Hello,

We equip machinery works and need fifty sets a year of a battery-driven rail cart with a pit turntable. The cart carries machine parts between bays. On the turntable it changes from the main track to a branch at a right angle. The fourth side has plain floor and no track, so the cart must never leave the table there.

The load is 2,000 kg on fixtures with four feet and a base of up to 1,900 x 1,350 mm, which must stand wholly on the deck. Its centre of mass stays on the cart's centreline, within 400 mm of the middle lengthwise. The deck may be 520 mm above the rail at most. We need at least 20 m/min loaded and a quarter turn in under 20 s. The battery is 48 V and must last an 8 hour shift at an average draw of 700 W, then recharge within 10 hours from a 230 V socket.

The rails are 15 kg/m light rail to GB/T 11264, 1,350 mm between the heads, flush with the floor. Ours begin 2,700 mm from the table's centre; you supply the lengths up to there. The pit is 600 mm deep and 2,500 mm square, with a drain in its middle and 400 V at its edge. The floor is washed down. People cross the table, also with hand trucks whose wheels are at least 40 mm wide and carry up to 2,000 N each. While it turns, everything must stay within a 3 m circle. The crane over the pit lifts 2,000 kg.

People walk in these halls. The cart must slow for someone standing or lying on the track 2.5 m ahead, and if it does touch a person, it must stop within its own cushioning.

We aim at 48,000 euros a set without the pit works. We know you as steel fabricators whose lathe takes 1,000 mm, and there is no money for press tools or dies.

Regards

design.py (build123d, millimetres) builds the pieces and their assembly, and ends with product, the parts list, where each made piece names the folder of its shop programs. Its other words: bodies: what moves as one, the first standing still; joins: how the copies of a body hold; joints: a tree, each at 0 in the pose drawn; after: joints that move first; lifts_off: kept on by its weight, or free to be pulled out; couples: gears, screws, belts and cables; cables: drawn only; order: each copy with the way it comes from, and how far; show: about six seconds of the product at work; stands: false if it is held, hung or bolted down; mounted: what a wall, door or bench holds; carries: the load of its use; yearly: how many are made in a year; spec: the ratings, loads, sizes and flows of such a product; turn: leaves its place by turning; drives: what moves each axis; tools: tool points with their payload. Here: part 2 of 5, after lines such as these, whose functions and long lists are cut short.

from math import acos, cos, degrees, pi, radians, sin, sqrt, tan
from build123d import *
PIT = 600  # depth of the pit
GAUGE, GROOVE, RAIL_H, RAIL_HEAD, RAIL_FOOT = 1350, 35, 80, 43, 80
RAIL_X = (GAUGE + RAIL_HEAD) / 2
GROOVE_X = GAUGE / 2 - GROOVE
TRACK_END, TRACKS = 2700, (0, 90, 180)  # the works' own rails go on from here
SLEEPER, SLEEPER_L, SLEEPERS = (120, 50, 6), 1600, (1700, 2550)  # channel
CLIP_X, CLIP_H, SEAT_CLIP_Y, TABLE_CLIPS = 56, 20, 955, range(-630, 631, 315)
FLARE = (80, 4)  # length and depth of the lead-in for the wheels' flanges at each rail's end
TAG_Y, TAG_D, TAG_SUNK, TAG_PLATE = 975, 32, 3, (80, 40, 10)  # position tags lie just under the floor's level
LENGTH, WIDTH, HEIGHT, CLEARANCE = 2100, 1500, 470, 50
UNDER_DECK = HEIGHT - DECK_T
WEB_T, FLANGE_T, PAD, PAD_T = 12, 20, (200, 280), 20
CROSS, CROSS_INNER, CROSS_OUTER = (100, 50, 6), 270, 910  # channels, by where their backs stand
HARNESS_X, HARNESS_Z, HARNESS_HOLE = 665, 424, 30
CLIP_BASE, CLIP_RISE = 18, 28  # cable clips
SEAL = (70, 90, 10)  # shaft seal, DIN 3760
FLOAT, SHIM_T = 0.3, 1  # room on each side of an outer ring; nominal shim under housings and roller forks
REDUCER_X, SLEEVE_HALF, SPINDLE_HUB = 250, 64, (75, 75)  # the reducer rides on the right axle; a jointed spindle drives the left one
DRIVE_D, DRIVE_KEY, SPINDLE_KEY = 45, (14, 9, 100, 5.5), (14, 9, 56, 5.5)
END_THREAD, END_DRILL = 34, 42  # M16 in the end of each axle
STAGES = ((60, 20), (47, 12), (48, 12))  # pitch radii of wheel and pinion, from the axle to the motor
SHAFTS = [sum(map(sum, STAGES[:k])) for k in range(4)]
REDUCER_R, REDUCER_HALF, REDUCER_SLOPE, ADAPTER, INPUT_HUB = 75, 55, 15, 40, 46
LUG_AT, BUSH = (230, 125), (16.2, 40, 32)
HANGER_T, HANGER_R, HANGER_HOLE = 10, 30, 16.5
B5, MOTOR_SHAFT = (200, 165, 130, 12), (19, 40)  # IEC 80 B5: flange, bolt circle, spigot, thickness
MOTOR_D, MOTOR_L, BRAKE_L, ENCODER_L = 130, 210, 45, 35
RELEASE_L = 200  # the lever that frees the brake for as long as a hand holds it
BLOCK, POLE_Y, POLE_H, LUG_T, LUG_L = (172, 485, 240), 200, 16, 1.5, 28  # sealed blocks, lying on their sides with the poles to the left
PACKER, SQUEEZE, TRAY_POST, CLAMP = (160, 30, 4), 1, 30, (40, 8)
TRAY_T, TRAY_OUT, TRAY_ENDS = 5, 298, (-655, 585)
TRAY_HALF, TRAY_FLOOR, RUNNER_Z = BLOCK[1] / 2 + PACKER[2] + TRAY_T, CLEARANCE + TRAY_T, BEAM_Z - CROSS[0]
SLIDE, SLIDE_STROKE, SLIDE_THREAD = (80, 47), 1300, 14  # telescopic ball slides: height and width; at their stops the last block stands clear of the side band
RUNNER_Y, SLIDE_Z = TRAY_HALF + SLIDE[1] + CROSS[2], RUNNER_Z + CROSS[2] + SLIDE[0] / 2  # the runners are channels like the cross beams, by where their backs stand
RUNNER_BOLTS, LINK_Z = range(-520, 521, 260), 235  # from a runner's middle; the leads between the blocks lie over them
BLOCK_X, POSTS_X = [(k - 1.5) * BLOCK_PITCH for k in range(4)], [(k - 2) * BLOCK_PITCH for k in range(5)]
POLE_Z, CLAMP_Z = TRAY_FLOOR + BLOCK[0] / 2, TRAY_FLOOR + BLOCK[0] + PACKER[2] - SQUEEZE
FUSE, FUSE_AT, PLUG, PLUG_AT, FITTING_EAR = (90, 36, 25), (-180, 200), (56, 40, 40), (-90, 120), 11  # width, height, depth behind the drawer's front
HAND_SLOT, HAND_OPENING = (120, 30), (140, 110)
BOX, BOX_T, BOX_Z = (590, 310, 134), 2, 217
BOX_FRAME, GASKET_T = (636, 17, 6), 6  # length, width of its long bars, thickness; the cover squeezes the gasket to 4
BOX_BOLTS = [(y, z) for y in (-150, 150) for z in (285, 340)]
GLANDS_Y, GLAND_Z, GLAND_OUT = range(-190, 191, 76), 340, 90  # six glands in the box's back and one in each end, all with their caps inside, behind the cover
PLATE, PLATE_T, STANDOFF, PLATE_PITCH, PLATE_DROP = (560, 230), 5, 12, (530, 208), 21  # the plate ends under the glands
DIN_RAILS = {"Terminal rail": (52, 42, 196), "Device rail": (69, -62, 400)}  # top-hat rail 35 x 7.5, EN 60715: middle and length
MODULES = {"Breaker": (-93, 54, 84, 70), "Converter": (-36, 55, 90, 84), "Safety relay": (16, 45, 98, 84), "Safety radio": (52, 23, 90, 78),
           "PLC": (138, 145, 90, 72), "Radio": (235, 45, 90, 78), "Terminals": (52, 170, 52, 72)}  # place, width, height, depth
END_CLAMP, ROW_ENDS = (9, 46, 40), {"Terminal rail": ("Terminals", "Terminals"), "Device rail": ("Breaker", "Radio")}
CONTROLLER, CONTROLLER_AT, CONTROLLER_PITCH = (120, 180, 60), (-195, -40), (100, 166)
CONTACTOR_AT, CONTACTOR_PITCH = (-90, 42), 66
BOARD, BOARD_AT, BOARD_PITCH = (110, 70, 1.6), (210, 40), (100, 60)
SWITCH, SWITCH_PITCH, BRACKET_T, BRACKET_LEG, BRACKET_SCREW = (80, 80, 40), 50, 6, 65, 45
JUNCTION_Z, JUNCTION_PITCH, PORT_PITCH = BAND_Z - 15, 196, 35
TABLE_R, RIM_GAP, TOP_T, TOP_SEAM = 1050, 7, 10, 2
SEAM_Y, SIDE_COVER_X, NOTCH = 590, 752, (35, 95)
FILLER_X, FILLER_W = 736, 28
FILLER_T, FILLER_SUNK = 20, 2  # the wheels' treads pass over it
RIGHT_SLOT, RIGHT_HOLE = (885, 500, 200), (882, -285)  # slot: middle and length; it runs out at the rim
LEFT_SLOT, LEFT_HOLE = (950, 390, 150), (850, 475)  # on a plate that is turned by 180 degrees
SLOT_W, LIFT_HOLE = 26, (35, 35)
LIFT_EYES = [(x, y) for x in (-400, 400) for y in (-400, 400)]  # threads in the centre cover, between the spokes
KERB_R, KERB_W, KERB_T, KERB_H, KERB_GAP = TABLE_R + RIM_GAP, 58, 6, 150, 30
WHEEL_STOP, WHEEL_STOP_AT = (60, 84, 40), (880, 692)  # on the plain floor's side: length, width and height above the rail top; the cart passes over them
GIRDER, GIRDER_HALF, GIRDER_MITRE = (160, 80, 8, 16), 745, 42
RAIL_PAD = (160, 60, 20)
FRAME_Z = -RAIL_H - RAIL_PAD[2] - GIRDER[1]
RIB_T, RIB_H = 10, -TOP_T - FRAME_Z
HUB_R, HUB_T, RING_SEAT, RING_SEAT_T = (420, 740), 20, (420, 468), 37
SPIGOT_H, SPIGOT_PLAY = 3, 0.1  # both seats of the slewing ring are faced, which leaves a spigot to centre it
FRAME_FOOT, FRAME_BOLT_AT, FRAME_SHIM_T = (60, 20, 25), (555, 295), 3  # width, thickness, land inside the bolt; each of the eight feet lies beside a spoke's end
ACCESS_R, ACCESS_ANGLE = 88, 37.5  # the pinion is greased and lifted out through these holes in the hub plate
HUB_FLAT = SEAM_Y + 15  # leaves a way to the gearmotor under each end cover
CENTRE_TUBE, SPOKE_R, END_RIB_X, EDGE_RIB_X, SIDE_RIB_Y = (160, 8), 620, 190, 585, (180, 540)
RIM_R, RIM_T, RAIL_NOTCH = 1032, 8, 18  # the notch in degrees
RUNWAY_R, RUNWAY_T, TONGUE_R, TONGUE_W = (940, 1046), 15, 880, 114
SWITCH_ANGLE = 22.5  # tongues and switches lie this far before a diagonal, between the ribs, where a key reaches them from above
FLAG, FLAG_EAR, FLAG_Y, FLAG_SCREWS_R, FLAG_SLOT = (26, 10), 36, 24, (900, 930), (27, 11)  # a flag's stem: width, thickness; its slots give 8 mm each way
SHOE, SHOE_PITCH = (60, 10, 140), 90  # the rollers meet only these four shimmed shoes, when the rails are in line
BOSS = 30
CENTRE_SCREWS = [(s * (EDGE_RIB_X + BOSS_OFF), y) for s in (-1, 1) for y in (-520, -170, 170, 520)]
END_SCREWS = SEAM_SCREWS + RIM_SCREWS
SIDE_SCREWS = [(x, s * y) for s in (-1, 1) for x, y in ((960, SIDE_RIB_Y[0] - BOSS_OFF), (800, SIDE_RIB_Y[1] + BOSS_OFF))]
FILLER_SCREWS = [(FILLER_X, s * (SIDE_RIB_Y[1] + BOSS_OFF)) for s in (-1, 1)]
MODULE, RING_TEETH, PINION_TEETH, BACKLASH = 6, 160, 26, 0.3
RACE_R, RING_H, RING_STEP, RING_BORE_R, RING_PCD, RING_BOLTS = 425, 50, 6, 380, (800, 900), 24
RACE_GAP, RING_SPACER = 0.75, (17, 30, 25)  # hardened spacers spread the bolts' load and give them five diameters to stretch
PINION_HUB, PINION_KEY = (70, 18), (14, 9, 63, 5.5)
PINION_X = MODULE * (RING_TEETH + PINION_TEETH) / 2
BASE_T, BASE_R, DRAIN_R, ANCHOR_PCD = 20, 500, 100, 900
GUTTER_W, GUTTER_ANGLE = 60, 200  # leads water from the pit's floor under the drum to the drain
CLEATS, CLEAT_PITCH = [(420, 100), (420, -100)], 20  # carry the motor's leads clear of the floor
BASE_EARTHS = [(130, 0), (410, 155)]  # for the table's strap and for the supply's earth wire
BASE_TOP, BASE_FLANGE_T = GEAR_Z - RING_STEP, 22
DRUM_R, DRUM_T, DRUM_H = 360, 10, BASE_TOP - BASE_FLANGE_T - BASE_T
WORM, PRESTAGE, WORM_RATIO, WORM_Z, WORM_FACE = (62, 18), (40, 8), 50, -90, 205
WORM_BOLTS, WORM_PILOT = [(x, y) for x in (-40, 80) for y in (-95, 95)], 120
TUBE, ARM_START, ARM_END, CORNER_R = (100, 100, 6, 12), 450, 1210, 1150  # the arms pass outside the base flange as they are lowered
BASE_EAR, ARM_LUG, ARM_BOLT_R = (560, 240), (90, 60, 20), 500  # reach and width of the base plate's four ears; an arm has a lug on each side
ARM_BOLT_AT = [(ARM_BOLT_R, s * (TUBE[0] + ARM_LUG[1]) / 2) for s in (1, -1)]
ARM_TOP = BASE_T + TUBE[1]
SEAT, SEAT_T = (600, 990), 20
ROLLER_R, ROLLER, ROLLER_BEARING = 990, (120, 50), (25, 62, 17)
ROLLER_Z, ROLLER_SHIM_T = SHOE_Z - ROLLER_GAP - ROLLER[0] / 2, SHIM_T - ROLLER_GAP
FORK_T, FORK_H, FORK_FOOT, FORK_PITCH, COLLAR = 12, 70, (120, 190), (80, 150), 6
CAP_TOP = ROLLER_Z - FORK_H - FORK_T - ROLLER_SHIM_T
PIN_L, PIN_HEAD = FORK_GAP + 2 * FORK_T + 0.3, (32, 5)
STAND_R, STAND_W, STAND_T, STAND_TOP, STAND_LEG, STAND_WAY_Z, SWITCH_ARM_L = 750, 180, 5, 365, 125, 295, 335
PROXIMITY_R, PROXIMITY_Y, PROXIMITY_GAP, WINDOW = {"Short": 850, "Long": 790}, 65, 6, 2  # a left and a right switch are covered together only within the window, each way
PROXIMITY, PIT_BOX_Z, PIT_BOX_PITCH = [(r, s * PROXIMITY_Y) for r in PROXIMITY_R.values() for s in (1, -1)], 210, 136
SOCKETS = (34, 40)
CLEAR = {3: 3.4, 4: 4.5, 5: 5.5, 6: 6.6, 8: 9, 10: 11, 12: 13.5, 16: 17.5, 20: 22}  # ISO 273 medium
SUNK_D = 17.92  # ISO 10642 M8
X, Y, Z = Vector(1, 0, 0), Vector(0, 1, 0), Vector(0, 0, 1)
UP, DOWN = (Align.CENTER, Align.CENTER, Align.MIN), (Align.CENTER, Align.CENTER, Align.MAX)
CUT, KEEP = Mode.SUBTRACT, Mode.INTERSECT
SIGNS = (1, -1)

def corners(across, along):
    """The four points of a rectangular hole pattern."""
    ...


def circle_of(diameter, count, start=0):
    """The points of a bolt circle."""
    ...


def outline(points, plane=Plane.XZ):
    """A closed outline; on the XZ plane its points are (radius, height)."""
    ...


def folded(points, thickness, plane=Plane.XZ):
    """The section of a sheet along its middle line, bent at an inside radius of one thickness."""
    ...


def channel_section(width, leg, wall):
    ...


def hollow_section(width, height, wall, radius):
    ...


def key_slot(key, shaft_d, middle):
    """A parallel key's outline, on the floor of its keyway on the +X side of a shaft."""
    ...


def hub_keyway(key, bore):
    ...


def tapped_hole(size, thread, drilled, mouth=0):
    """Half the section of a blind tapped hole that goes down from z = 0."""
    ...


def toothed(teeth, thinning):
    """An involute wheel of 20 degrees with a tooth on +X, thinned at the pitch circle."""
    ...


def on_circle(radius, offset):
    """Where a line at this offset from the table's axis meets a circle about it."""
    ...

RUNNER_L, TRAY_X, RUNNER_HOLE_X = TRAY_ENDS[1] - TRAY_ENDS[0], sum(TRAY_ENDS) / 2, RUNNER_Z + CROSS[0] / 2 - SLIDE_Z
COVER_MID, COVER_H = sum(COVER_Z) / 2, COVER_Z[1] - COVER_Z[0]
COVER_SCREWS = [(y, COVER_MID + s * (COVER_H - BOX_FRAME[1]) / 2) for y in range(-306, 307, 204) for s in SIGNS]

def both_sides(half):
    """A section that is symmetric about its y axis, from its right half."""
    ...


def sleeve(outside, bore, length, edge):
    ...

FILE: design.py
def make_shaft_seal():
    lip, outside, width = SEAL[0] / 2 - 0.5, SEAL[1] / 2 + 0.15, SEAL[2]  # as sold: the lip presses, the rim is tight
    with BuildPart() as part:
        revolve(outline([(lip + 1, 0), (outside, 0), (outside, width), (outside - 2, width), (outside - 2, 2), (lip + 3, 2), (lip + 3, 8), (lip, 8), (lip, 6)]), Axis.Z)
    return part.part


def make_grease_nipple():
    with BuildPart() as part:
        revolve(outline([(0, -5.5), (3, -5.5), (3, 0), (2.2, 0), (2.2, 6), (3.25, 7.5), (2, 10), (0, 10)]), Axis.Z)
        with BuildSketch():
            RegularPolygon(3.5, 6, major_radius=False)
        extrude(amount=3)
    return part.part


def make_key(key):
    with BuildPart() as part:
        with BuildSketch():
            SlotOverall(key[2], key[0])
        extrude(amount=key[1])
    return part.part


# ======== Motors and reducers. Their wheels are drawn as pitch cylinders

MOTOR_SCREWS = circle_of(B5[1], 4, 45)


def adapter_section():
    """A reducer's flange and bell for the motor, from the flange's face inward."""
    return outline([(B5[2] / 2 + 0.05, 0), (B5[0] / 2, 0), (B5[0] / 2, B5[3]), (45, B5[3]), (45, ADAPTER + 5), (18.5, ADAPTER + 5), (18.5, 4), (B5[2] / 2 + 0.05, 4)])


def make_reducer_case():
    face, inside = -REDUCER_HALF - ADAPTER, REDUCER_HALF - 12
    with BuildPart() as part:
        with BuildSketch():
            SlotCenterPoint((SHAFTS[3] / 2, 0), (0, 0), 2 * REDUCER_R)
        extrude(amount=REDUCER_HALF, both=True)
        chamfer(part.edges().filter_by(Plane.XY), 4)
        with BuildSketch():
            SlotCenterPoint(((SHAFTS[3] + LUG_AT[0]) / 2, LUG_AT[1] / 2), LUG_AT, 2 * HANGER_R)
        extrude(amount=BUSH[2] / 2 - 2, both=True)  # torque lug
        revolve(Pos(SHAFTS[3], 0, face) * adapter_section(), Axis((SHAFTS[3], 0, 0), Z))
        with BuildSketch():
            SlotCenterPoint((SHAFTS[3] / 2, 0), (0, 0), 2 * REDUCER_R - 14)
        extrude(amount=inside, both=True, mode=CUT)
        Hole(30.2)
        with Locations(LUG_AT):
            Hole(BUSH[1] / 2)
        with Locations((SHAFTS[1], 0), (SHAFTS[2], 0)):
            Cylinder(10.2, 2 * inside + 14, mode=CUT)
        with Locations((SHAFTS[3], 0, face)):
            Cylinder(18.5, INPUT_HUB + 0.2, align=UP, mode=CUT)
            Cylinder(7.2, ADAPTER + 12, align=UP, mode=CUT)
            with Locations(*MOTOR_SCREWS):
                Cylinder(5, B5[3], align=UP, mode=CUT)
    return part.part


def wheels_on_shaft(shaft_r, span, wheels):
    """A shaft along Z with its wheels: (pitch radius, from, to)."""
    with BuildPart() as part:
        for radius, start, end in [(shaft_r, *span)] + [(r - 0.3, a, b) for r, a, b in wheels]:
            with Locations((0, 0, start)):
                Cylinder(radius, end - start, align=UP)
    return part.part


def make_reducer_sleeve():
    with BuildPart() as part:
        add(wheels_on_shaft(30, (-SLEEVE_HALF, SLEEVE_HALF), [(STAGES[0][0], 5, 42.5)]))
        Hole(DRIVE_D / 2)
        extrude(hub_keyway(DRIVE_KEY, DRIVE_D), SLEEVE_HALF, both=True, mode=CUT)
    return part.part


def make_reducer_slow_shaft():
    return wheels_on_shaft(10, (-49.8, 49.8), [(STAGES[0][1], 5, 40), (STAGES[1][0], -18, 2)])


def make_reducer_fast_shaft():
    return wheels_on_shaft(10, (-49.8, 49.8), [(STAGES[1][1], -18, 2), (STAGES[2][0], -40, -22)])


MOTOR_KEY = (6, 6, 32, 3.5)


def make_input_pinion(radius):
    with BuildPart() as part:
        add(wheels_on_shaft(7, (INPUT_HUB, 55), [(18.5, 4.5, INPUT_HUB), (radius, 55, 73)]))
        Cylinder(MOTOR_SHAFT[0] / 2, MOTOR_SHAFT[1], align=UP, mode=CUT)
        extrude(hub_keyway(MOTOR_KEY, MOTOR_SHAFT[0]), MOTOR_SHAFT[1], dir=Z, mode=CUT)
    return part.part


def make_stator(finned):
    """A motor's frame, with fins if it is the three-phase one, else with brush caps."""
    r = MOTOR_D / 2
    with BuildPart() as part:
        revolve(outline([(10.2, 3.5), (B5[2] / 2, 3.5), (B5[2] / 2, 0), (B5[0] / 2, 0), (B5[0] / 2, -B5[3]), (r, -B5[3]), (r, 8 - MOTOR_L), (r - 8, -MOTOR_L),
                         (10.2, -MOTOR_L), (10.2, 14 - MOTOR_L), (52, 14 - MOTOR_L), (52, -150), (40.5, -150), (40.5, -40), (52, -40), (52, -16), (10.2, -16)]), Axis.Z)
        with Locations((0, r - 6, -110)):
            Box(70, 40, 80, align=(Align.CENTER, Align.MIN, Align.CENTER))  # terminal box
        with Locations((0, 0, -115 if finned else -175)):
            if finned:
                with PolarLocations(r + 1, 20, start_angle=9):
                    Box(8, 3, 160)
            else:
                with PolarLocations(r + 1, 2):
                    Cylinder(12, 14, rotation=(0, 90, 0))
        with Locations(*MOTOR_SCREWS):
            Hole(CLEAR[10] / 2)
    return part.part


def make_rotor():
    tail = -MOTOR_L - BRAKE_L
    with BuildPart() as part:
        add(wheels_on_shaft(10, (tail + 4, 4.5), [(40, -150, -40), (26, -185, -158), (18, 14.3 - MOTOR_L, -190), (18, -22, -16.3), (45, -MOTOR_L - 12, -MOTOR_L - 4)]))  # armature to brake disc
        Cylinder(MOTOR_SHAFT[0] / 2, MOTOR_SHAFT[1], align=UP)
        with Locations((0, 0, tail + 4)):
            Cylinder(5, 28, align=DOWN)  # turns the encoder
        extrude(key_slot(MOTOR_KEY, MOTOR_SHAFT[0], 23), MOTOR_KEY[1])
    return part.part


def make_brake():
    with BuildPart() as part:
        revolve(outline([(48, 0), (55, 0), (55, 3 - BRAKE_L), (52, -BRAKE_L), (10.5, -BRAKE_L), (10.5, -12.3), (48, -12.3)]), Axis.Z)
    return part.part


def make_brake_lever():
    """The brake's hand release. It has no latch: the brake's springs throw it back when it is let go. It is drawn at rest"""
    with BuildPart() as part:
        with BuildSketch(Plane.XY.offset(-15)):
            Circle(64)
            Circle(58, mode=CUT)
            with Locations((-8, 0)):
                Rectangle(80, 130, align=(Align.MIN, Align.CENTER), mode=KEEP)
        extrude(amount=10)
        with Locations(*[Plane((0, s * 55, -10), z_dir=s * Y) for s in SIGNS]):
            Cylinder(4, 6, align=UP)  # pivots
        with Locations(Plane((RELEASE_L, 0, -10), z_dir=-X)):
            Cylinder(4, RELEASE_L - 60, align=UP)
            Cylinder(11, 60, align=UP)  # grip
    return part.part


def make_encoder():
    with BuildPart() as part:
        revolve(outline([(5.2, 0), (29, 0), (29, 3 - ENCODER_L), (26, -ENCODER_L), (0, -ENCODER_L), (0, -26), (5.2, -26)]), Axis.Z)
        with Locations((0, 33, -ENCODER_L / 2)):
            Cylinder(6, 14, rotation=(90, 0, 0))  # M12 plug
    return part.part


def make_hanger_bush():
    with BuildPart() as part:
        Cylinder(BUSH[1] / 2, BUSH[2] - 4)
        Cylinder(12, BUSH[2])
        Hole(BUSH[0] / 2)
    return part.part


WORM_X = sum(WORM)
WORM_INPUT = Plane((WORM_X + sum(PRESTAGE), -WORM_FACE, WORM_Z), x_dir=-X, z_dir=Y)
WORM_AXIS = Plane((WORM_X, 0, WORM_Z), x_dir=X, z_dir=-Y)
PINION_SEAT = RING_STEP + BASE_FLANGE_T
PINION_KEY_Z = PINION_SEAT + (RING_H - 2 - PINION_HUB[1]) / 2


def make_worm_case():
    with BuildPart() as part:
        with BuildSketch():
            with Locations((20, 0)):
                RectangleRounded(170, 230, 15)
        extrude(amount=-15)
        revolve(outline([(0, 6), (WORM_PILOT / 2, 6), (WORM_PILOT / 2, -15), (80, -15), (80, -160), (70, -170), (0, -170)]), Axis.Z)
        with Locations(WORM_AXIS):
            Cylinder(36, 240)
        with BuildSketch(WORM_AXIS.offset(120)):
            SlotCenterPoint((sum(PRESTAGE) / 2, 0), (0, 0), 100)
        extrude(amount=41)
        revolve(WORM_INPUT.location * adapter_section(), Axis(WORM_INPUT.origin, Y))
        revolve(outline([(0, 6), (27.7, 6), (27.7, WORM_Z + 16), (66, WORM_Z + 16), (66, WORM_Z - 16), (27.7, WORM_Z - 16), (27.7, -150), (0, -150)]), Axis.Z, mode=CUT)
        with Locations(WORM_AXIS):
            Cylinder(19, 100, mode=CUT)
            with Locations((0, 0, -100)):
                Cylinder(10.2, 230, align=UP, mode=CUT)
        with BuildSketch(WORM_AXIS.offset(130)):
            SlotCenterPoint((sum(PRESTAGE) / 2, 0), (0, 0), 84)
        extrude(amount=22, mode=CUT)
        with Locations(WORM_INPUT):
            Cylinder(18.5, INPUT_HUB + 0.2, align=UP, mode=CUT)
            Cylinder(7.2, 56, align=UP, mode=CUT)
            with Locations(*MOTOR_SCREWS):
                Cylinder(5, B5[3], align=UP, mode=CUT)
        with Locations(*WORM_BOLTS):
            Hole(6, 15)
    return part.part


def make_worm_shaft():
    return wheels_on_shaft(10, (-99.8, 151.8), [(WORM[1], -40, 40), (PRESTAGE[0], 132, 150)])


def make_worm_output():
    top = PINION_SEAT + RING_H - 2
    with BuildPart() as part:
        add(wheels_on_shaft(27.5, (-149.8, PINION_SEAT - PINION_HUB[1]), [(WORM[0], WORM_Z - 15.5, WORM_Z + 15.5)]))
        Cylinder(DRIVE_D / 2, top, align=UP)
        extrude(key_slot(PINION_KEY, DRIVE_D, PINION_KEY_Z), PINION_KEY[1], mode=CUT)
        with Locations((0, 0, top)):
            Hole(8, END_THREAD)
    return part.part


# ======== Battery and controls

TRAY_H = SLIDE_Z + 30 - CLEARANCE
TRAY_FOLD = both_sides([(TRAY_HALF - TRAY_T / 2, TRAY_H), (TRAY_HALF - TRAY_T / 2, TRAY_T / 2)])[::-1]
SLIDE_SCREWS = [x - TRAY_X for x in POSTS_X]  # their heads lie in the gaps between the blocks
TRAY_BOLTS = [(s * (RUNNER_Y - CROSS[1] / 2), RUNNER_Z - BOSS / 2) for s in SIGNS]
FITTING_SCREWS = [(y + s * (size[0] / 2 + FITTING_EAR), z) for size, (y, z) in ((FUSE, FUSE_AT), (PLUG, PLUG_AT)) for s in SIGNS]
TRAY_POST_L, POST_THREAD, CLAMP_HALF = CLAMP_Z - TRAY_FLOOR, 20, POSTS_X[-1] + 20


def make_battery_tray():
    with BuildPart() as part:
        extrude(folded(TRAY_FOLD, TRAY_T), RUNNER_L / 2, both=True)
        with Locations(*[Plane((0, -along, SLIDE_Z - CLEARANCE), z_dir=X) for along in SLIDE_SCREWS]):
            Hole(CLEAR[8] / 2)
    return part.part


SLIDE_SPLIT, SLIDE_TONGUE = 22, 50


def make_slide_rail():
    """A slide's fixed part; z counts from the tray's wall to the runner's back."""
    half, mouth, floor = SLIDE[0] / 2, SLIDE_TONGUE / 2 + 0.2, SLIDE[1] - SLIDE_THREAD
    with BuildPart() as part:
        extrude(outline(both_sides([(half - 2, SLIDE[1]), (half, SLIDE[1] - 2), (half, SLIDE_SPLIT), (mouth, SLIDE_SPLIT), (mouth, floor)]), Plane.YZ), RUNNER_L / 2, both=True)
        with Locations(*[(along, 0) for along in RUNNER_BOLTS]):
            Hole(4)  # M8
    return part.part


def make_slide_bar():  # its moving part, with the middle member, balls and end stops
    half, tongue, face = SLIDE[0] / 2 - 10, SLIDE_TONGUE / 2, SLIDE_SPLIT - 0.5
    with BuildPart() as part:
        extrude(outline(both_sides([(half, 0), (half, face), (tongue, face), (tongue, SLIDE[1] - SLIDE_THREAD - 0.2)]), Plane.YZ), RUNNER_L / 2, both=True)
        with Locations(*[(along, 0) for along in SLIDE_SCREWS]):
            Hole(4, SLIDE_THREAD)  # M8
    return part.part


def make_tray_front():
    with BuildPart() as part:
        with BuildSketch():
            with Locations((0, CLEARANCE)):
                RectangleRounded(2 * TRAY_OUT, CLAMP_Z + CLAMP[1] - CLEARANCE, 5, align=(Align.CENTER, Align.MIN))
            with Locations((0, FUSE_AT[1])):
                SlotOverall(*HAND_SLOT, mode=CUT)
            for size, middle in ((FUSE, FUSE_AT), (PLUG, PLUG_AT)):
                with Locations(middle):
                    RectangleRounded(size[0] + 1, size[1] + 1, 1, mode=CUT)
        extrude(amount=TRAY_T)
        with Locations(*TRAY_BOLTS):
            Hole(CLEAR[8] / 2)
        with Locations(*FITTING_SCREWS):
            Hole(2.5)  # M5
    return part.part


def make_tray_post():
    with BuildPart() as part:
        Box(TRAY_POST, TRAY_POST, TRAY_POST_L, align=DOWN)
        revolve(tapped_hole(8, POST_THREAD, POST_THREAD + 4), Axis.Z, mode=CUT)
    return part.part


def make_battery():
    with BuildPart() as part:
        Box(*BLOCK, align=UP)
        fillet(part.edges().filter_by(Axis.Z), 8)
        with Locations(*[(0, s * POLE_Y, BLOCK[2]) for s in SIGNS]):
            Cylinder(11, POLE_H, align=UP)
        with Locations(*[(0, s * POLE_Y, BLOCK[2] + POLE_H) for s in SIGNS]):
            Hole(4, POLE_H - 2)  # M8
    return part.part


def flanged(size, proud):
    """An insulating body that passes through the drawer's front, with an ear on each side."""
    width, height, depth = size
    with BuildPart() as part:
        with Locations((0, 0, -TRAY_T - depth)):
            Box(width, height, TRAY_T + depth + proud, align=UP)
        fillet(part.edges().filter_by(Axis.Z), 3)
        Box(width + 2 * FITTING_EAR + 14, height + 8, 4, align=UP)
        with Locations(*[(s * (width / 2 + FITTING_EAR), 0) for s in SIGNS]):
            Hole(CLEAR[5] / 2)
    return part.part


def make_battery_fuse():
    """The link lies under a cover in front, between two studs that are insulated from each other and from the drawer."""
    with BuildPart() as part:
        add(flanged(FUSE, 28))
        with Locations(*[(s * FUSE[0] / 3, 0, -TRAY_T - FUSE[2]) for s in SIGNS]):
            Cylinder(8, 8, align=DOWN)  # shrouds over the studs
    return part.part


def make_battery_socket():
    with BuildPart() as part:
        add(flanged(PLUG, 14))
        with Locations((0, 0, 14)):
            Box(PLUG[0] - 10, PLUG[1] - 10, 24, align=DOWN, mode=CUT)
    return part.part


def make_battery_plug():
    with BuildPart() as part:
        with Locations((0, 0, 14)):
            Box(PLUG[0] - 10, PLUG[1] - 10, 24, align=DOWN)
            Box(*PLUG[:2], 34, align=UP)
        with BuildSketch(Plane.YZ):
            with Locations((0, 58)):
                RectangleRounded(94, 40, 10)
                RectangleRounded(80, 26, 5, mode=CUT)
        extrude(amount=6, both=True)  # handle
    return part.part


def make_pole_cap():
    """A boot over pole, lug and bolt."""
    with BuildPart() as part:
        with Locations((0, 0, -10)):
            Cylinder(13.5, 22, align=UP)
            Box(LUG_L + 4, 20, 22, align=(Align.MIN, Align.CENTER, Align.MIN))
            Cylinder(10.7, 19.5, align=UP, mode=CUT)
            Box(LUG_L + 4, 16, 19.5, align=(Align.MIN, Align.CENTER, Align.MIN), mode=CUT)
    return part.part


def make_cable_lug(size=8):
    """A ring lug, with its crimped barrel along +X."""
    with BuildPart() as part:
        with BuildSketch():
            SlotCenterPoint((5, 0), (0, 0), 15)
            Circle(size / 2 + 0.2, mode=CUT)
        extrude(amount=LUG_T)
        with Locations((LUG_L - 14, 0)):
            Box(14, 9, 8, align=(Align.MIN, Align.CENTER, Align.MIN))
    return part.part


def make_battery_packer():
    with BuildPart() as part:
        Box(*PACKER, align=UP)
    return part.part


def make_clamp_bar():
    with BuildSketch() as sketch:
        Rectangle(2 * CLAMP_HALF, CLAMP[0])
    return cover(sketch.sketch, [(x, 0) for x in POSTS_X], CLAMP[1])


BOX_FOLD = both_sides([((BOX[1] - BOX_T) / 2, BOX[2]), ((BOX[1] - BOX_T) / 2, BOX_T / 2)])[::-1]
BOX_HALF, BOX_HOLES = BOX[0] / 2 - BOX_T, [(y, z - BOX_Z) for y, z in BOX_BOLTS]
GLAND_HOLE, GLAND_UP, STANDOFF_D = 20.5, GLAND_Z - BOX_Z, {3: 4.2, 6: 8.7}
BACK_GLANDS, PLATE_POINTS = [(y, GLAND_UP) for y in GLANDS_Y], [(x, y - PLATE_DROP) for x, y in corners(*PLATE_PITCH)]


def make_control_box():
    """Back, roof and floor; two ends and the frame are welded on all round."""
    with BuildPart() as part:
        extrude(folded(BOX_FOLD, BOX_T, Plane.YZ), BOX_HALF, both=True)
        with Locations(*BOX_HOLES):
            Hole(CLEAR[8] / 2)
        with Locations(*PLATE_POINTS):
            Hole(STANDOFF_D[6] / 2)
        with Locations(*BACK_GLANDS):
            Hole(GLAND_HOLE / 2)
    return part.part


def make_box_end():
    with BuildPart() as part:
        with BuildSketch() as sketch:
            Rectangle(BOX[1], BOX[2], align=(Align.CENTER, Align.MIN))
            fillet(sketch.vertices().group_by(Axis.Y)[0], 2 * BOX_T)
        extrude(amount=BOX_T)
        with Locations((GLAND_UP, GLAND_OUT)):
            Hole(GLAND_HOLE / 2)
    return part.part


def box_rim(length, opening, thickness, hole):
    with BuildPart() as part:
        with BuildSketch():
            with Locations((0, COVER_MID)):
                RectangleRounded(length, COVER_H, 4)
                RectangleRounded(opening, COVER_H - 2 * BOX_FRAME[1], 3, mode=CUT)
        extrude(amount=thickness)
        with Locations(*COVER_SCREWS):
            Hole(hole / 2)
    return part.part


def make_box_frame():
    return box_rim(BOX_FRAME[0], PLATE[0] + 10, BOX_FRAME[2], 6)  # tapped M6


def make_box_gasket():
    return box_rim(BOX_FRAME[0], BOX_FRAME[0] - 2 * BOX_FRAME[1], GASKET_T, CLEAR[6])


def about(middle, points):
    return [(middle[0] + x, middle[1] + y) for x, y in points]


def din_holes(length):
    return [(s * (length / 2 - 15), 0) for s in SIGNS]


DIN_POINTS = [p for x, y, length in DIN_RAILS.values() for p in about((x, y), din_holes(length))]
UNIT_POINTS = about(CONTROLLER_AT, corners(*CONTROLLER_PITCH)) + about(CONTACTOR_AT, [(s * CONTACTOR_PITCH / 2, 0) for s in SIGNS])
BOARD_POINTS = about(BOARD_AT, corners(*BOARD_PITCH))


def make_mounting_plate():
    with BuildPart() as part:
        with BuildSketch():
            with Locations((0, -PLATE_DROP)):
                RectangleRounded(*PLATE, 5)
        extrude(amount=PLATE_T)
        with Locations(*PLATE_POINTS):
            Hole(CLEAR[6] / 2)
        with Locations(*DIN_POINTS, *UNIT_POINTS):
            Hole(2.5)  # M5
        with Locations(*BOARD_POINTS):
            Hole(STANDOFF_D[3] / 2)
    return part.part


def make_output_board():
    with BuildPart() as part:
        with BuildSketch():
            Rectangle(*BOARD[:2])
            with Locations(*corners(*BOARD_PITCH)):
                Circle(1.6, mode=CUT)
        extrude(amount=BOARD[2])
    return part.part


def make_din_rail(name):
    length = DIN_RAILS[name][2]
    with BuildPart() as part:
        extrude(outline(both_sides([(13.5, 0), (13.5, 6.5), (17.5, 6.5), (17.5, 7.5), (12.5, 7.5), (12.5, 1)]), Plane.YZ), length / 2, both=True)
        with Locations(*din_holes(length)):
            Hole(CLEAR[5] / 2)
    return part.part


def rail_device(width, height, depth):
    """A device with a stepped front for its screws and a foot that snaps on the top-hat rail."""
    foot = [(17.5, 7.5), (17.5, 6.5), (17, 6.5), (17.5, 4.5), (19, 4.5), (19, 16), (20.5, 16), (20.5, 4.5)]
    with BuildPart() as part:
        extrude(outline(both_sides(foot + [(height / 2, 4.5), (height / 2, depth - 16), (height / 2 - 14, depth - 16), (height / 2 - 14, depth)]), Plane.YZ), width / 2, both=True)
        with Locations((0, 0, depth - 16)), GridLocations(15, height - 14, max(int(width // 15), 1), 2):
            Hole(2.5, 3)  # its screws
    return part.part


def make_module(name):
    return rail_device(*MODULES[name][1:])


def make_end_clamp():
    return rail_device(*END_CLAMP)


def make_motor_controller():
    width, height, depth = CONTROLLER
    with BuildPart() as part:
        Box(width, height, 4, align=UP)
        Box(width, height - 30, depth - 12, align=UP)
        with GridLocations(12, 0, 10, 1):
            Box(3, height - 30, depth, align=UP)  # fins
        with Locations(*corners(*CONTROLLER_PITCH)):
            Hole(CLEAR[5] / 2)
    return part.part


def make_contactor():
    with BuildPart() as part:
        Box(CONTACTOR_PITCH + 14, 30, 4, align=UP)
        Cylinder(26, 62, align=UP)
        with Locations(*[(s * 13, 0, 62) for s in SIGNS]):
            Cylinder(4, 12, align=UP)  # main studs
        with Locations(*[(s * CONTACTOR_PITCH / 2, 0) for s in SIGNS]):
            Hole(CLEAR[5] / 2)
    return part.part


CHARGER_Z = (BOX_BOLTS[0][1] + BOX_BOLTS[1][1]) / 2


def make_charger():
    with BuildPart() as part:
        Box(330, 110, 3, align=UP)
        Box(260, 110, 70, align=UP)
        with GridLocations(0, 13, 1, 9):
            Box(260, 3, 85, align=UP)  # fins
        with Locations(*[(y, z - CHARGER_Z) for y, z in BOX_BOLTS]):
            Hole(CLEAR[8] / 2)
    return part.part


def make_gland():
    with BuildPart() as part:
        revolve(outline([(0, -12), (10, -12), (10, 0), (11, 0), (11, 18), (8, 23), (0, 23)]), Axis.Z)
        with BuildSketch():
            RegularPolygon(12, 6, major_radius=False)
        extrude(amount=5)
        Hole(5.5)
    return part.part


def make_grommet():
    r = HARNESS_HOLE / 2 + 0.4  # tight in its hole
    with BuildPart() as part:
        revolve(outline([(r - 3, 1), (r - 2, 2), (r + 3, 2), (r + 3, 0), (r, 0), (r, -9), (r - 1, -10), (r - 3, -10)]), Axis.Z)
    return part.part


def make_cable_clip():
    with BuildPart() as part:
        Box(CLIP_BASE, CLIP_BASE, 2, align=UP)
        Box(6, 4, CLIP_RISE, align=UP)
        with Locations(Plane((0, 0, CLIP_RISE), z_dir=X)):
            Cylinder(6.5, 6)
            Cylinder(4.5, 6, mode=CUT)
    return part.part


def make_edge_clip():
    """Its jaws are hammered over a stiffener's lower edge."""
    with BuildPart() as part:
        with Locations((0, 0, -20)):
            Box(WEB_T + 3, 16, 22, align=UP)
            Box(WEB_T, 16, 20, align=UP, mode=CUT)
        Box(6, 4, CLIP_RISE, align=UP)
        with Locations(Plane((0, 0, CLIP_RISE), z_dir=X)):
            Cylinder(6.5, 6)
            Cylinder(4.5, 6, mode=CUT)
    return part.part


PORTS = [(k * PORT_PITCH, 15) for k in (-2, 0, 2)] + [(k * PORT_PITCH, -13) for k in range(-2, 3)]


def make_junction():
    with BuildPart() as part:
        Box(JUNCTION_PITCH + 16, 30, 4, align=UP)
        Box(176, 54, 22, align=UP)
        with Locations(*PORTS):
            Cylinder(7.5, 42, align=UP)  # keyed M12 plugs
        with Locations(*[(s * JUNCTION_PITCH / 2, 0) for s in SIGNS]):
            Hole(CLEAR[5] / 2)
    return part.part


BRACKET_Z = UNDER_DECK - CROSS[0]
SWITCH_DROP = BRACKET_Z - CLEARANCE - SWITCH[2] + 10  # to its screws; the bracket ends well above the reading face
BRACKET_FOLD = [(BRACKET_LEG, BRACKET_T / 2), (-BRACKET_T / 2, BRACKET_T / 2), (-BRACKET_T / 2, SWITCH_DROP + 13)]
BRACKET_HOLES, BRACKET_SLOT = [(s * SWITCH_PITCH / 2, BRACKET_SCREW) for s in SIGNS], (14, CLEAR[5])


def make_switch_bracket():
    with BuildPart() as part:
        extrude(folded(BRACKET_FOLD, BRACKET_T, Plane.YZ), SWITCH[0] / 2, both=True)
        with Locations(*BRACKET_HOLES):
            Hole(CLEAR[8] / 2)
        with BuildSketch(Plane.XZ):
            with Locations(*[(s * SWITCH_PITCH / 2, SWITCH_DROP) for s in SIGNS]):
                SlotOverall(*BRACKET_SLOT, rotation=90)
        extrude(amount=BRACKET_T, mode=CUT)
    return part.part


def make_position_switch():
    with BuildPart() as part:
        with Locations((0, 10 - SWITCH[2] / 2)):
            Box(SWITCH[0], SWITCH[2], SWITCH[1], align=UP)
        fillet(part.edges().filter_by(Axis.Y), 6)
        with Locations(*[(s * SWITCH_PITCH / 2, 0) for s in SIGNS]):
            Cylinder(2.5, 12, align=UP, mode=CUT)
    return part.part


def make_tag(height):
    with BuildPart() as part:
        Cylinder(TAG_D / 2, height, align=UP)
        chamfer(part.edges().group_by(Axis.Z)[-1], 1)
        Cylinder(4, TAG_PLATE[2], align=DOWN)  # M8
    return part.part


def make_tag_plate():
    with BuildPart() as part:
        with BuildSketch():
            RectangleRounded(*TAG_PLATE[:2], 5)
        extrude(amount=TAG_PLATE[2])
        Hole(4)  # M8
    return part.part


# ======== Rails

def rail_section():
    half = [(RAIL_FOOT / 2, -RAIL_H), (RAIL_FOOT / 2, 8 - RAIL_H), (8, 16 - RAIL_H), (4, 22 - RAIL_H), (4, -27), (8, -22), (RAIL_HEAD / 2, -19), (RAIL_HEAD / 2, 0)]
    with BuildSketch(Plane.XZ) as sketch:
        add(outline(both_sides(half), Plane.XY))
        fillet(sketch.vertices().group_by(Axis.Y)[-1], 5)
    return sketch.sketch


def rim_cut(radius, side, end):
    """The plane, facing outward, that touches a circle about the table's axis where a rail's middle crosses it."""
    along = end * on_circle(radius, RAIL_X)
    return Plane((0, along, 0), z_dir=(side * RAIL_X, along, 0))


def flare(radius, side, end, back):
    """The wedge that comes off the gauge side of a rail's head; from its end the rail runs back this way along y."""
    along, face, (length, depth) = on_circle(radius, RAIL_X), -side * RAIL_HEAD / 2, FLARE
    tip = end * (along + RAIL_HEAD / 2 * RAIL_X / along)
    start, past = tip + back * length, tip - back * length
    return outline([(face, start), (face + 2 * side * depth, past), (face - side, past), (face - side, start)], Plane.XY)


def make_table_rail():
    with BuildPart() as part:
        extrude(rail_section(), TABLE_R, both=True)
        for end in SIGNS:
            split(bisect_by=rim_cut(TABLE_R - 2, 1, end), keep=Keep.BOTTOM)
            extrude(flare(TABLE_R - 2, 1, end, -end), 25, dir=-Z, mode=CUT)
    return part.part


def make_floor_rail(side):
    with BuildPart() as part:
        extrude(rail_section(), TRACK_END, dir=Y)
        split(bisect_by=rim_cut(KERB_R, side, 1))
        extrude(flare(KERB_R, side, 1, 1), 25, dir=-Z, mode=CUT)
    return part.part


def make_rail_clip():
    edge = RAIL_FOOT / 2 - CLIP_X
    with BuildPart() as part:
        extrude(outline([(edge, 0), (18, 0), (18, CLIP_H - 5), (13, CLIP_H), (edge - 10, CLIP_H), (edge - 14, CLIP_H - 4), (edge - 14, 11.5), (edge, 8)]), 22, both=True)
        Hole(CLEAR[12] / 2)
    return part.part


CLIP_OFFSETS = [side * RAIL_X + s * CLIP_X for side in SIGNS for s in SIGNS]


def make_sleeper():
    with BuildPart() as part:
        extrude(channel_section(*SLEEPER), SLEEPER_L / 2, both=True)
        with Locations(*[Plane((0, 0, along), z_dir=-Y) for along in CLIP_OFFSETS]):
            Hole(CLEAR[12] / 2, SLEEPER[2])
        with Locations(Plane((0, 0, 0), z_dir=-Y)):
            Hole(4, SLEEPER[2])  # M8 for a tag
    return part.part


# ======== Table covers and kerb

def cover(face, screws, thickness=TOP_T):
    with BuildPart() as part:
        extrude(face, thickness, dir=Z)
        with Locations(*[(x, y, thickness) for x, y in screws]):
            CounterSinkHole(CLEAR[8] / 2, SUNK_D / 2, counter_sink_angle=90)
    return part.part


def disc_within(x0, x1, y0, y1, radius=TABLE_R):
    """What lies of the table's disc inside a rectangle."""
    with BuildSketch() as sketch:
        Circle(radius)
        with Locations((x0, y0)):
            Rectangle(x1 - x0, y1 - y0, align=Align.MIN, mode=KEEP)
    return sketch.sketch


def make_centre_cover():
    with BuildSketch() as sketch:
        Rectangle(2 * GROOVE_X, 2 * SEAM_Y - TOP_SEAM)
        with Locations(*LIFT_EYES):
            Circle(4, mode=CUT)  # M8
    return cover(sketch.sketch, CENTRE_SCREWS)


def make_end_cover():
    with BuildSketch() as sketch:
        add(disc_within(-GROOVE_X, GROOVE_X, SEAM_Y + TOP_SEAM / 2, 2 * TABLE_R))
        with Locations((0, TABLE_R)):
            Rectangle(NOTCH[0], 2 * NOTCH[1], mode=CUT)
    return cover(sketch.sketch, END_SCREWS)


def side_cover(slot, hole):
    with BuildSketch() as sketch:
        add(disc_within(SIDE_COVER_X, 2 * TABLE_R, -TABLE_R, TABLE_R))
        with Locations(slot[:2]):
            RectangleRounded(slot[2], SLOT_W, 4, mode=CUT)
        with Locations(hole):
            RectangleRounded(*LIFT_HOLE, 6, mode=CUT)
    return cover(sketch.sketch, SIDE_SCREWS)


def make_right_cover():
    return side_cover(RIGHT_SLOT, RIGHT_HOLE)


def make_left_cover():
    return side_cover(LEFT_SLOT, LEFT_HOLE)


def make_filler_strip():
    return cover(disc_within(FILLER_X - FILLER_W / 2, FILLER_X + FILLER_W / 2, -TABLE_R, TABLE_R), FILLER_SCREWS, FILLER_T)


def kerb_flange(x0, x1, y0):
    with BuildPart() as part:
        with BuildSketch():
            add(disc_within(x0, x1, y0, 2 * TABLE_R, KERB_R + KERB_W))
            Circle(KERB_R, mode=CUT)
        extrude(amount=TOP_T)
    return part.part


def make_kerb_flange():
    return kerb_flange(KERB_GAP / 2, GROOVE_X, 0)


def make_long_kerb_flange():
    with BuildPart() as part:
        add(kerb_flange(SIDE_COVER_X, 2 * TABLE_R, KERB_GAP / 2))
        with Locations(WHEEL_STOP_AT):
            Box(WHEEL_STOP[0] + 1, WHEEL_STOP[1] + 1, 3 * TOP_T, mode=CUT)  # makes way for the wheel stop
    return part.part


def make_wheel_stop():
    """Stands on a rail seat, with the concrete behind it."""
    with BuildPart() as part:
        Box(*WHEEL_STOP[:2], RAIL_H + WHEEL_STOP[2], align=UP)
    return part.part


def rolled_quarter(radius, thickness, height):
    """A quarter ring that hangs from z = 0 about +X, notched in its middle for the rails."""
    wall = [(radius, 0), (radius + thickness, 0)]
    with BuildPart() as part:
        revolve(Rot(0, 0, -45) * outline(wall + [(radius + thickness, -height), (radius, -height)]), Axis.Z, 90)
        notch = outline([(radius - 5, 0), (radius + 20, 0), (radius + 20, TOP_T - RAIL_H), (radius - 5, TOP_T - RAIL_H)])
        revolve(Rot(0, 0, -RAIL_NOTCH / 2) * notch, Axis.Z, RAIL_NOTCH, mode=CUT)
    return part.part


def make_kerb_wall():
    return rolled_quarter(KERB_R, KERB_T, KERB_H)


# ======== Table frame

def make_rim():
    return rolled_quarter(RIM_R, RIM_T, RIB_H)


RING_HOLES = [circle_of(pcd, RING_BOLTS) for pcd in RING_PCD]

HOLD_DOWN = [circle_of(pcd, 8, 180 / RING_BOLTS) for pcd in RING_PCD]  # take the fixture's screws while the seats are faced
FRAME_BOLTS = corners(2 * FRAME_BOLT_AT[0], 2 * FRAME_BOLT_AT[1]) + corners(2 * FRAME_BOLT_AT[1], 2 * FRAME_BOLT_AT[0])


def make_hub_plate():
    with BuildPart() as part:
        with BuildSketch():
            Circle(HUB_R[1])
            Circle(HUB_R[0], mode=CUT)
            Rectangle(2 * TABLE_R, 2 * HUB_FLAT, mode=KEEP)
            with PolarLocations(PINION_X, 2, ACCESS_ANGLE):
                Circle(ACCESS_R, mode=CUT)
        extrude(amount=HUB_T)
        with Locations(*RING_HOLES[1]):
            Hole(CLEAR[16] / 2)
        with Locations(*HOLD_DOWN[1]):
            Hole(CLEAR[6] / 2)
        with Locations(*FRAME_BOLTS):
            Hole(8)  # M16
    return part.part


SEAT_SPIGOT, BASE_SPIGOT = RACE_R + RACE_GAP - SPIGOT_PLAY, RING_BORE_R - SPIGOT_PLAY


def make_ring_seat():
    inside, outside = RING_SEAT
    with BuildPart() as part:
        revolve(outline([(inside, -SPIGOT_H), (SEAT_SPIGOT - 0.5, -SPIGOT_H), (SEAT_SPIGOT, 0.5 - SPIGOT_H), (SEAT_SPIGOT, 0), (outside, 0),
                         (outside, RING_SEAT_T), (inside, RING_SEAT_T)]), Axis.Z)
        with Locations(*RING_HOLES[1]):
            Hole(CLEAR[16] / 2)
        with Locations(*HOLD_DOWN[1]):
            Hole(CLEAR[6] / 2)
    return part.part


RAIL_PAD_HOLES = [(s * CLIP_X, 0) for s in SIGNS]


def make_rail_pad():
    with BuildPart() as part:
        with BuildSketch():
            RectangleRounded(*RAIL_PAD[:2], 5)
        extrude(amount=RAIL_PAD[2])
        with Locations(*RAIL_PAD_HOLES):
            Hole(6)  # M12
    return part.part


def make_girder():
    with BuildPart() as part:
        extrude(hollow_section(*GIRDER), TABLE_R, both=True)
        for end in SIGNS:
            split(bisect_by=Plane((0, 0, end * GIRDER_HALF), z_dir=(tan(radians(GIRDER_MITRE)), 0, end)), keep=Keep.BOTTOM)
    return part.part


def rib(length, nose=0):
    """A rib that stands under the covers; a nose reaches over the girder and carries the filler strip."""
    root, ledge = -length / 2, -FILLER_SUNK - FILLER_T - FRAME_Z
    step = root - GIRDER_OUT + SIDE_COVER_X
    start = [(root, ledge - BOSS), (root - nose, ledge - BOSS), (root - nose, ledge), (step, ledge), (step, RIB_H)] if nose else [(root, RIB_H)]
    with BuildPart() as part:
        extrude(outline([(root, 0), *start, (length / 2, RIB_H), (length / 2, 0)], Plane.XY), RIB_T, dir=Z)
    return part.part


GIRDER_IN, GIRDER_OUT = RAIL_X - GIRDER[0] / 2, RAIL_X + GIRDER[0] / 2
SPOKE_L = SPOKE_R - CENTRE_TUBE[0] / 2
END_RIB_L, SHORT_END_RIB_L = [int(on_circle(RIM_R, x + RIB_T / 2) - SEAM_Y - RIB_T / 2) for x in (END_RIB_X, EDGE_RIB_X)]
SIDE_RIB_L = [int(on_circle(RIM_R, y + RIB_T / 2) - GIRDER_OUT) for y in SIDE_RIB_Y]
RIB_NOSE = GIRDER_OUT - FILLER_X + BOSS / 2


def frame_foot_plate(thickness):
    """From its bolt, a foot reaches out under an edge rib to the girder, or as far under a cross rib."""
    width, _, land = FRAME_FOOT
    with BuildPart() as part:
        with BuildSketch() as sketch:
            with Locations((-land, 0)):
                Rectangle(land + GIRDER_IN - FRAME_BOLT_AT[0], width, align=(Align.MIN, Align.CENTER))
            fillet(sketch.vertices().group_by(Axis.X)[0], 10)
        extrude(amount=thickness)
        Hole(CLEAR[16] / 2)
    return part.part


def make_frame_foot():
    return frame_foot_plate(FRAME_FOOT[1])


def make_frame_shim():  # chosen for each foot, so that the bolts don't draw the hub to the frame's shape
    return frame_foot_plate(FRAME_SHIM_T)


def footed_rib(length):
    """A rib that is notched over two of the frame's feet."""
    with BuildPart() as part:
        add(rib(length))
        with BuildSketch():
            with GridLocations(2 * FRAME_BOLT_AT[1], 0, 2, 1):
                Rectangle(FRAME_FOOT[0] + 0.4, 2 * FRAME_FOOT[1])
        extrude(amount=RIB_T, mode=CUT)
    return part.part


def make_cross_rib():
    return footed_rib(2 * GIRDER_IN)


def make_spoke():
    return rib(SPOKE_L)


def make_end_rib():
    return rib(END_RIB_L)


def make_edge_rib():
    """Carries the centre cover's edge along the flange groove."""
    return footed_rib(2 * SEAM_Y - RIB_T)


def make_short_end_rib():
    return rib(SHORT_END_RIB_L)


def make_long_side_rib():
    return rib(SIDE_RIB_L[0], RIB_NOSE)


def make_short_side_rib():
    return rib(SIDE_RIB_L[1], RIB_NOSE)


EARTH_H = 25


def make_centre_tube():
    with BuildPart() as part:
        Cylinder(CENTRE_TUBE[0] / 2, RIB_H, align=UP)
        Hole(CENTRE_TUBE[0] / 2 - CENTRE_TUBE[1])
        with Locations(Plane((CENTRE_TUBE[0] / 2, 0, EARTH_H), z_dir=X)):
            Hole(4, 2 * CENTRE_TUBE[1])  # M8 for the earth strap
    return part.part


def make_cover_boss():
    with BuildPart() as part:
        Box(BOSS, BOSS, BOSS, align=DOWN)
        Hole(4)  # M8
    return part.part


SHOE_SCREWS = [(0, s * SHOE_PITCH / 2) for s in SIGNS]


def make_runway():
    """A quarter of the ring under the rim, which passes clear over the rollers; two flags hang in the slots of its tongue."""
    tongue = Rot(0, 0, -SWITCH_ANGLE)
    with BuildPart() as part:
        with BuildSketch():
            add(Rot(0, 0, -45) * disc_within(0, TABLE_R, 0, TABLE_R, RUNWAY_R[1]))
            Circle(RUNWAY_R[0], mode=CUT)
            with Locations(tongue * Pos(TONGUE_R, 0)):
                Rectangle(RUNWAY_R[0] - TONGUE_R + 10, TONGUE_W, align=(Align.MIN, Align.CENTER))
            with Locations(*[tongue * Pos(r, s * FLAG_Y) for r in FLAG_SCREWS_R for s in SIGNS]):
                SlotOverall(*FLAG_SLOT, rotation=90, mode=CUT)
        extrude(amount=RUNWAY_T)
        with Locations(*about((ROLLER_R, 0), SHOE_SCREWS)):
            Hole(4)  # M8
    return part.part


FLAG_HOLES = [(r, FLAG_Y) for r in FLAG_SCREWS_R]


def flag(radius):
    """A stem with an ear that covers the switch at this radius; x counts from the table's axis. Turned over, a left flag is a right one."""
    inner, outer, end = radius - FLAG_EAR / 2, radius + FLAG_EAR / 2, FLAG_SCREWS_R[1] + 15
    back, side, edge = FLAG_Y - FLAG[0] / 2, FLAG_Y + FLAG[0] / 2, PROXIMITY_Y + WINDOW
    with BuildPart() as part:
        with BuildSketch() as sketch:
            Polygon((inner, back), (end, back), (end, side), (outer, side), (outer, edge), (inner, edge), align=None)
            fillet(sketch.vertices(), 2)
        extrude(amount=FLAG[1])
        with Locations(*FLAG_HOLES):
            Hole(5)  # M10
    return part.part


def make_short_flag():
    return flag(PROXIMITY_R["Short"])


def make_long_flag():
    return flag(PROXIMITY_R["Long"])


def make_runway_shoe():
    """A flat bar along Z, bevelled at both ends; the roller bears on its +Y face."""
    width, half, end = SHOE[0], SHOE[1] / 2, SHOE[2] / 2
    with BuildPart() as part:
        extrude(outline([(-half, -end - half), (half, half - end), (half, end - half), (-half, end + half)], Plane.YZ), width / 2, both=True)
        with Locations(*[Plane((0, half, along), z_dir=Y) for _, along in SHOE_SCREWS]):
            CounterSinkHole(CLEAR[8] / 2, SUNK_D / 2, counter_sink_angle=90)
    return part.part


def make_shoe_shim():
    with BuildPart() as part:
        with BuildSketch():
            RectangleRounded(SHOE[0], SHOE[2] + SHOE[1], 3)
            with Locations(*SHOE_SCREWS):
                Circle(CLEAR[8] / 2, mode=CUT)
        extrude(amount=SHIM_T)
    return part.part


# ======== Slewing ring, pinion, rollers and base

BALL_R = 10
RING_NIPPLES = [Plane((x, y, (RING_H + RING_STEP) / 2), z_dir=(-x, -y, 0)).location for x, y in circle_of(2 * RING_BORE_R, 2, 180 / RING_BOLTS)]


def make_slewing_gear():
    with BuildPart() as part:
        extrude(toothed(RING_TEETH, BACKLASH), RING_H, dir=Z)
        Hole(RACE_R + RACE_GAP)
        with Locations((0, 0, (RING_H - RING_STEP) / 2)):
            Torus(RACE_R, BALL_R + RACE_GAP, mode=CUT)
        with Locations(*RING_HOLES[1]):
            Hole(8)  # M16
    return part.part


def make_slewing_inner():  # with its row of balls
    with BuildPart() as part:
        Cylinder(RACE_R - RACE_GAP, RING_H, align=UP)
        with Locations((0, 0, (RING_H + RING_STEP) / 2)):
            Torus(RACE_R, BALL_R)
        Hole(RING_BORE_R)
        with Locations(*RING_HOLES[0]):
            Hole(CLEAR[16] / 2)
        with Locations(*RING_NIPPLES):
            Hole(3, 10)  # M6
    return part.part


def make_pinion():
    with BuildPart() as part:
        with BuildSketch() as sketch:
            add(toothed(PINION_TEETH, BACKLASH))
            fillet(sketch.vertices().sort_by_distance((0, 0))[:2 * PINION_TEETH], 0.46 * MODULE)
        extrude(amount=RING_H, dir=Z)
        hub, end = PINION_HUB[0] / 2, -PINION_HUB[1]
        revolve(outline([(0, end), (hub - 1, end), (hub, end + 1), (hub, -2), (hub + 2, 0), (0, 0)]), Axis.Z)
        revolve(outline([(0, end), (DRIVE_D / 2 + 1, end), (DRIVE_D / 2, end + 1), (DRIVE_D / 2, RING_H), (0, RING_H)]), Axis.Z, mode=CUT)
        extrude(hub_keyway(PINION_KEY, DRIVE_D), RING_H, both=True, mode=CUT)
    return part.part


ARM_BOLTS = [tuple(Vector(point).rotate(Axis.Z, 45 + 90 * k))[:2] for k in range(4) for point in ARM_BOLT_AT]


def make_base_plate():
    with BuildPart() as part:
        with BuildSketch():
            Circle(BASE_R)
            for s in SIGNS:
                RectangleRounded(2 * BASE_EAR[0], BASE_EAR[1], 15, rotation=s * 45)
            Circle(DRAIN_R, mode=CUT)
            Rectangle(2 * BASE_R, GUTTER_W, GUTTER_ANGLE, align=(Align.MIN, Align.CENTER), mode=CUT)
            with Locations(*circle_of(ANCHOR_PCD, 4)):
                Circle(CLEAR[20] / 2, mode=CUT)  # for the site's anchors
        extrude(amount=BASE_T)
        with Locations(*BASE_EARTHS, *CLEATS):
            Hole(4)  # M8
        with Locations(*ARM_BOLTS):
            Hole(8)  # M16
    return part.part


def make_drum():
    with BuildPart() as part:
        Cylinder(DRUM_R + DRUM_T, DRUM_H, align=UP)
        Hole(DRUM_R)
    return part.part


FLANGE_R, MOTOR_EAR = RACE_R + 15, (PINION_X - 50, 340, 250)  # the ear carries the gearmotor: middle, length, width


def base_flange_outline(pilot):
    with BuildSketch() as sketch:
        Circle(FLANGE_R)
        with Locations((MOTOR_EAR[0], 0)):
            RectangleRounded(*MOTOR_EAR[1:], 20)
        Circle(DRUM_R - 15, mode=CUT)
        with Locations((PINION_X, 0)):
            Circle(pilot / 2, mode=CUT)
    return sketch.sketch


def make_base_flange():
    inside, top = DRUM_R - 15, BASE_FLANGE_T + SPIGOT_H
    with BuildPart() as part:
        extrude(base_flange_outline(WORM_PILOT + 2 * SPIGOT_PLAY), BASE_FLANGE_T)
        revolve(outline([(inside, BASE_FLANGE_T), (BASE_SPIGOT, BASE_FLANGE_T), (BASE_SPIGOT, top - 0.5), (BASE_SPIGOT - 0.5, top), (inside, top)]), Axis.Z)
        with Locations(*RING_HOLES[0]):
            Hole(8)  # M16
        with Locations(*HOLD_DOWN[0]):
            Hole(CLEAR[6] / 2)
        with Locations(*about((PINION_X, 0), WORM_BOLTS)):
            Hole(CLEAR[12] / 2)
    return part.part


ARM_L = ARM_END - ARM_START
ROLLER_POST_L, KERB_POST_L = CAP_TOP - FORK_T - ARM_TOP, PIT - RAIL_H - SEAT_T - ARM_TOP


def square_tube(length):
    with BuildPart() as part:
        extrude(hollow_section(*TUBE), length)
    return part.part


def make_base_arm():
    return square_tube(ARM_L)


def make_arm_lug():
    with BuildPart() as part:
        with BuildSketch():
            RectangleRounded(*ARM_LUG[:2], 5)
        extrude(amount=ARM_LUG[2])
        Hole(CLEAR[16] / 2)
    return part.part


def make_switch_arm():
    return square_tube(SWITCH_ARM_L)


def make_roller_post():
    return square_tube(ROLLER_POST_L)


def make_kerb_post():
    return square_tube(KERB_POST_L)


LEVELLING = [(-40, s * 90) for s in SIGNS]


def make_arm_foot():
    with BuildPart() as part:
        with BuildSketch():
            RectangleRounded(200, 250, 15)
            with Locations(*[(-x, y) for x, y in LEVELLING]):
                Circle(CLEAR[20] / 2, mode=CUT)  # for the site's anchors
        extrude(amount=BASE_T)
        with Locations(*LEVELLING):
            Hole(8)  # M16
    return part.part


SEAT_HOLES = [p for s in SIGNS for p in ((RAIL_X + s * CLIP_X, SEAT_CLIP_Y), (SEAT_CLIP_Y, RAIL_X + s * CLIP_X))]


def make_rail_seat():
    near, far = SEAT
    with BuildPart() as part:
        with BuildSketch():
            add(outline([(near, near), (far, near), (far, far - 180), (far - 180, far), (near, far)], Plane.XY))
            Circle(KERB_R + KERB_T, mode=CUT)
        extrude(amount=SEAT_T, dir=Z)
        with Locations(*SEAT_HOLES):
            Hole(6)  # M12
    return part.part


def fork_plate(thickness, hole):
    with BuildPart() as part:
        with BuildSketch():
            RectangleRounded(*FORK_FOOT, 10)
        extrude(amount=thickness)
        with Locations(*corners(*FORK_PITCH)):
            Hole(hole / 2)
    return part.part


def make_post_cap():
    return fork_plate(FORK_T, 12)  # tapped M12


def make_fork_foot():
    return fork_plate(FORK_T, CLEAR[12])


def make_roller_shim():
    return fork_plate(ROLLER_SHIM_T, CLEAR[12])


def make_fork_cheek():
    with BuildPart() as part:
        with BuildSketch():
            with BuildLine():
                Polyline((35, 0), (50, -FORK_H), (-50, -FORK_H), (-35, 0))
                ThreePointArc((-35, 0), (0, 35), (35, 0))
            make_face()
        extrude(amount=FORK_T, dir=Z)
        Hole(ROLLER_BEARING[0] / 2)
    return part.part


ROLLER_BORE, ROLLER_SEAT = 52, ROLLER_BEARING[1] - 0.025  # N7, as the outer ring turns under load


def make_roller():
    r, half, seat = ROLLER[0] / 2, ROLLER[1] / 2, ROLLER_SEAT / 2
    end = [(r, half - 2), (r - 2, half), (seat + 0.5, half), (seat, half - 0.5), (seat, half - ROLLER_BEARING[2]), (ROLLER_BORE / 2, half - ROLLER_BEARING[2])]
    with BuildPart() as part:
        revolve(outline(end + [(radius, -z) for radius, z in reversed(end)]), Axis.Z)
    return part.part


PIN_D, PIN_THREAD = ROLLER_BEARING[0] - 0.02, 20


def make_roller_pin():
    head, r = PIN_HEAD[0] / 2, PIN_D / 2
    with BuildPart() as part:
        revolve(outline([(0, -PIN_HEAD[1]), (head - 1, -PIN_HEAD[1]), (head, 1 - PIN_HEAD[1]), (head, 0), (r, 0), (r, PIN_L - 1), (r - 1, PIN_L), (0, PIN_L)]), Axis.Z)
        revolve(Pos(0, 0, PIN_L) * tapped_hole(10, PIN_THREAD + 2, PIN_THREAD + 7, mouth=0.5), Axis.Z, mode=CUT)
    return part.part


COLLAR_D, COLLAR_BORE, COLLAR_L = 32, ROLLER_BEARING[0] + 0.2, COLLAR - 1  # the roller floats between the welded cheeks


def make_roller_collar():
    return sleeve(COLLAR_D, COLLAR_BORE, COLLAR_L, 0.5)


def make_ring(bore, outside, height):
    """A washer, a standoff or one ring of a ball bearing."""
    with BuildPart() as part:
        Cylinder(outside / 2, height, align=UP)
        Hole(bore / 2)
    return part.part


STAND_H = STAND_TOP - ARM_TOP
STAND_FOLD = [(0, STAND_T / 2), (STAND_H - STAND_T / 2, STAND_T / 2), (STAND_H - STAND_T / 2, STAND_LEG)]
STAND_TAPPED = [(s * PIT_BOX_PITCH / 2, PIT_BOX_Z - ARM_TOP) for s in SIGNS]
PROXIMITY_HOLE, STAND_WAYS = 18.5, [(s * PROXIMITY_Y, STAND_WAY_Z - ARM_TOP) for s in SIGNS]


def make_switch_stand():
    with BuildPart() as part:
        extrude(folded(STAND_FOLD, STAND_T, Plane.YZ), STAND_W / 2, both=True)
        with Locations(*STAND_TAPPED):
            Hole(2.5)  # M5
        with Locations(*STAND_WAYS):
            Hole(HARNESS_HOLE / 2)
        with Locations(*[Plane((across, STAND_H, radius - STAND_R), z_dir=Y) for radius, across in PROXIMITY]):
            Hole(PROXIMITY_HOLE / 2, STAND_T)
    return part.part


def make_proximity_switch():
    with BuildPart() as part:
        revolve(outline([(0, 0), (9, 0), (9, -55), (6, -55), (6, -70), (0, -70)]), Axis.Z)
    return part.part


def make_pit_box():
    with BuildPart() as part:
        Box(110, 120, 70, align=UP)
        fillet(part.edges().filter_by(Axis.Z), 8)
        Box(PIT_BOX_PITCH + 16, 24, 4, align=UP)
        with Locations((0, 0, 70)), GridLocations(*SOCKETS, 3, 3):
            Cylinder(11, 18, align=UP)  # sockets
        with Locations(*[(s * PIT_BOX_PITCH / 2, 0) for s in SIGNS]):
            Hole(CLEAR[5] / 2)
    return part.part


LEAD_Z = PIT_BOX_Z - SOCKETS[1]  # the motor's leads stay at the height of their sockets
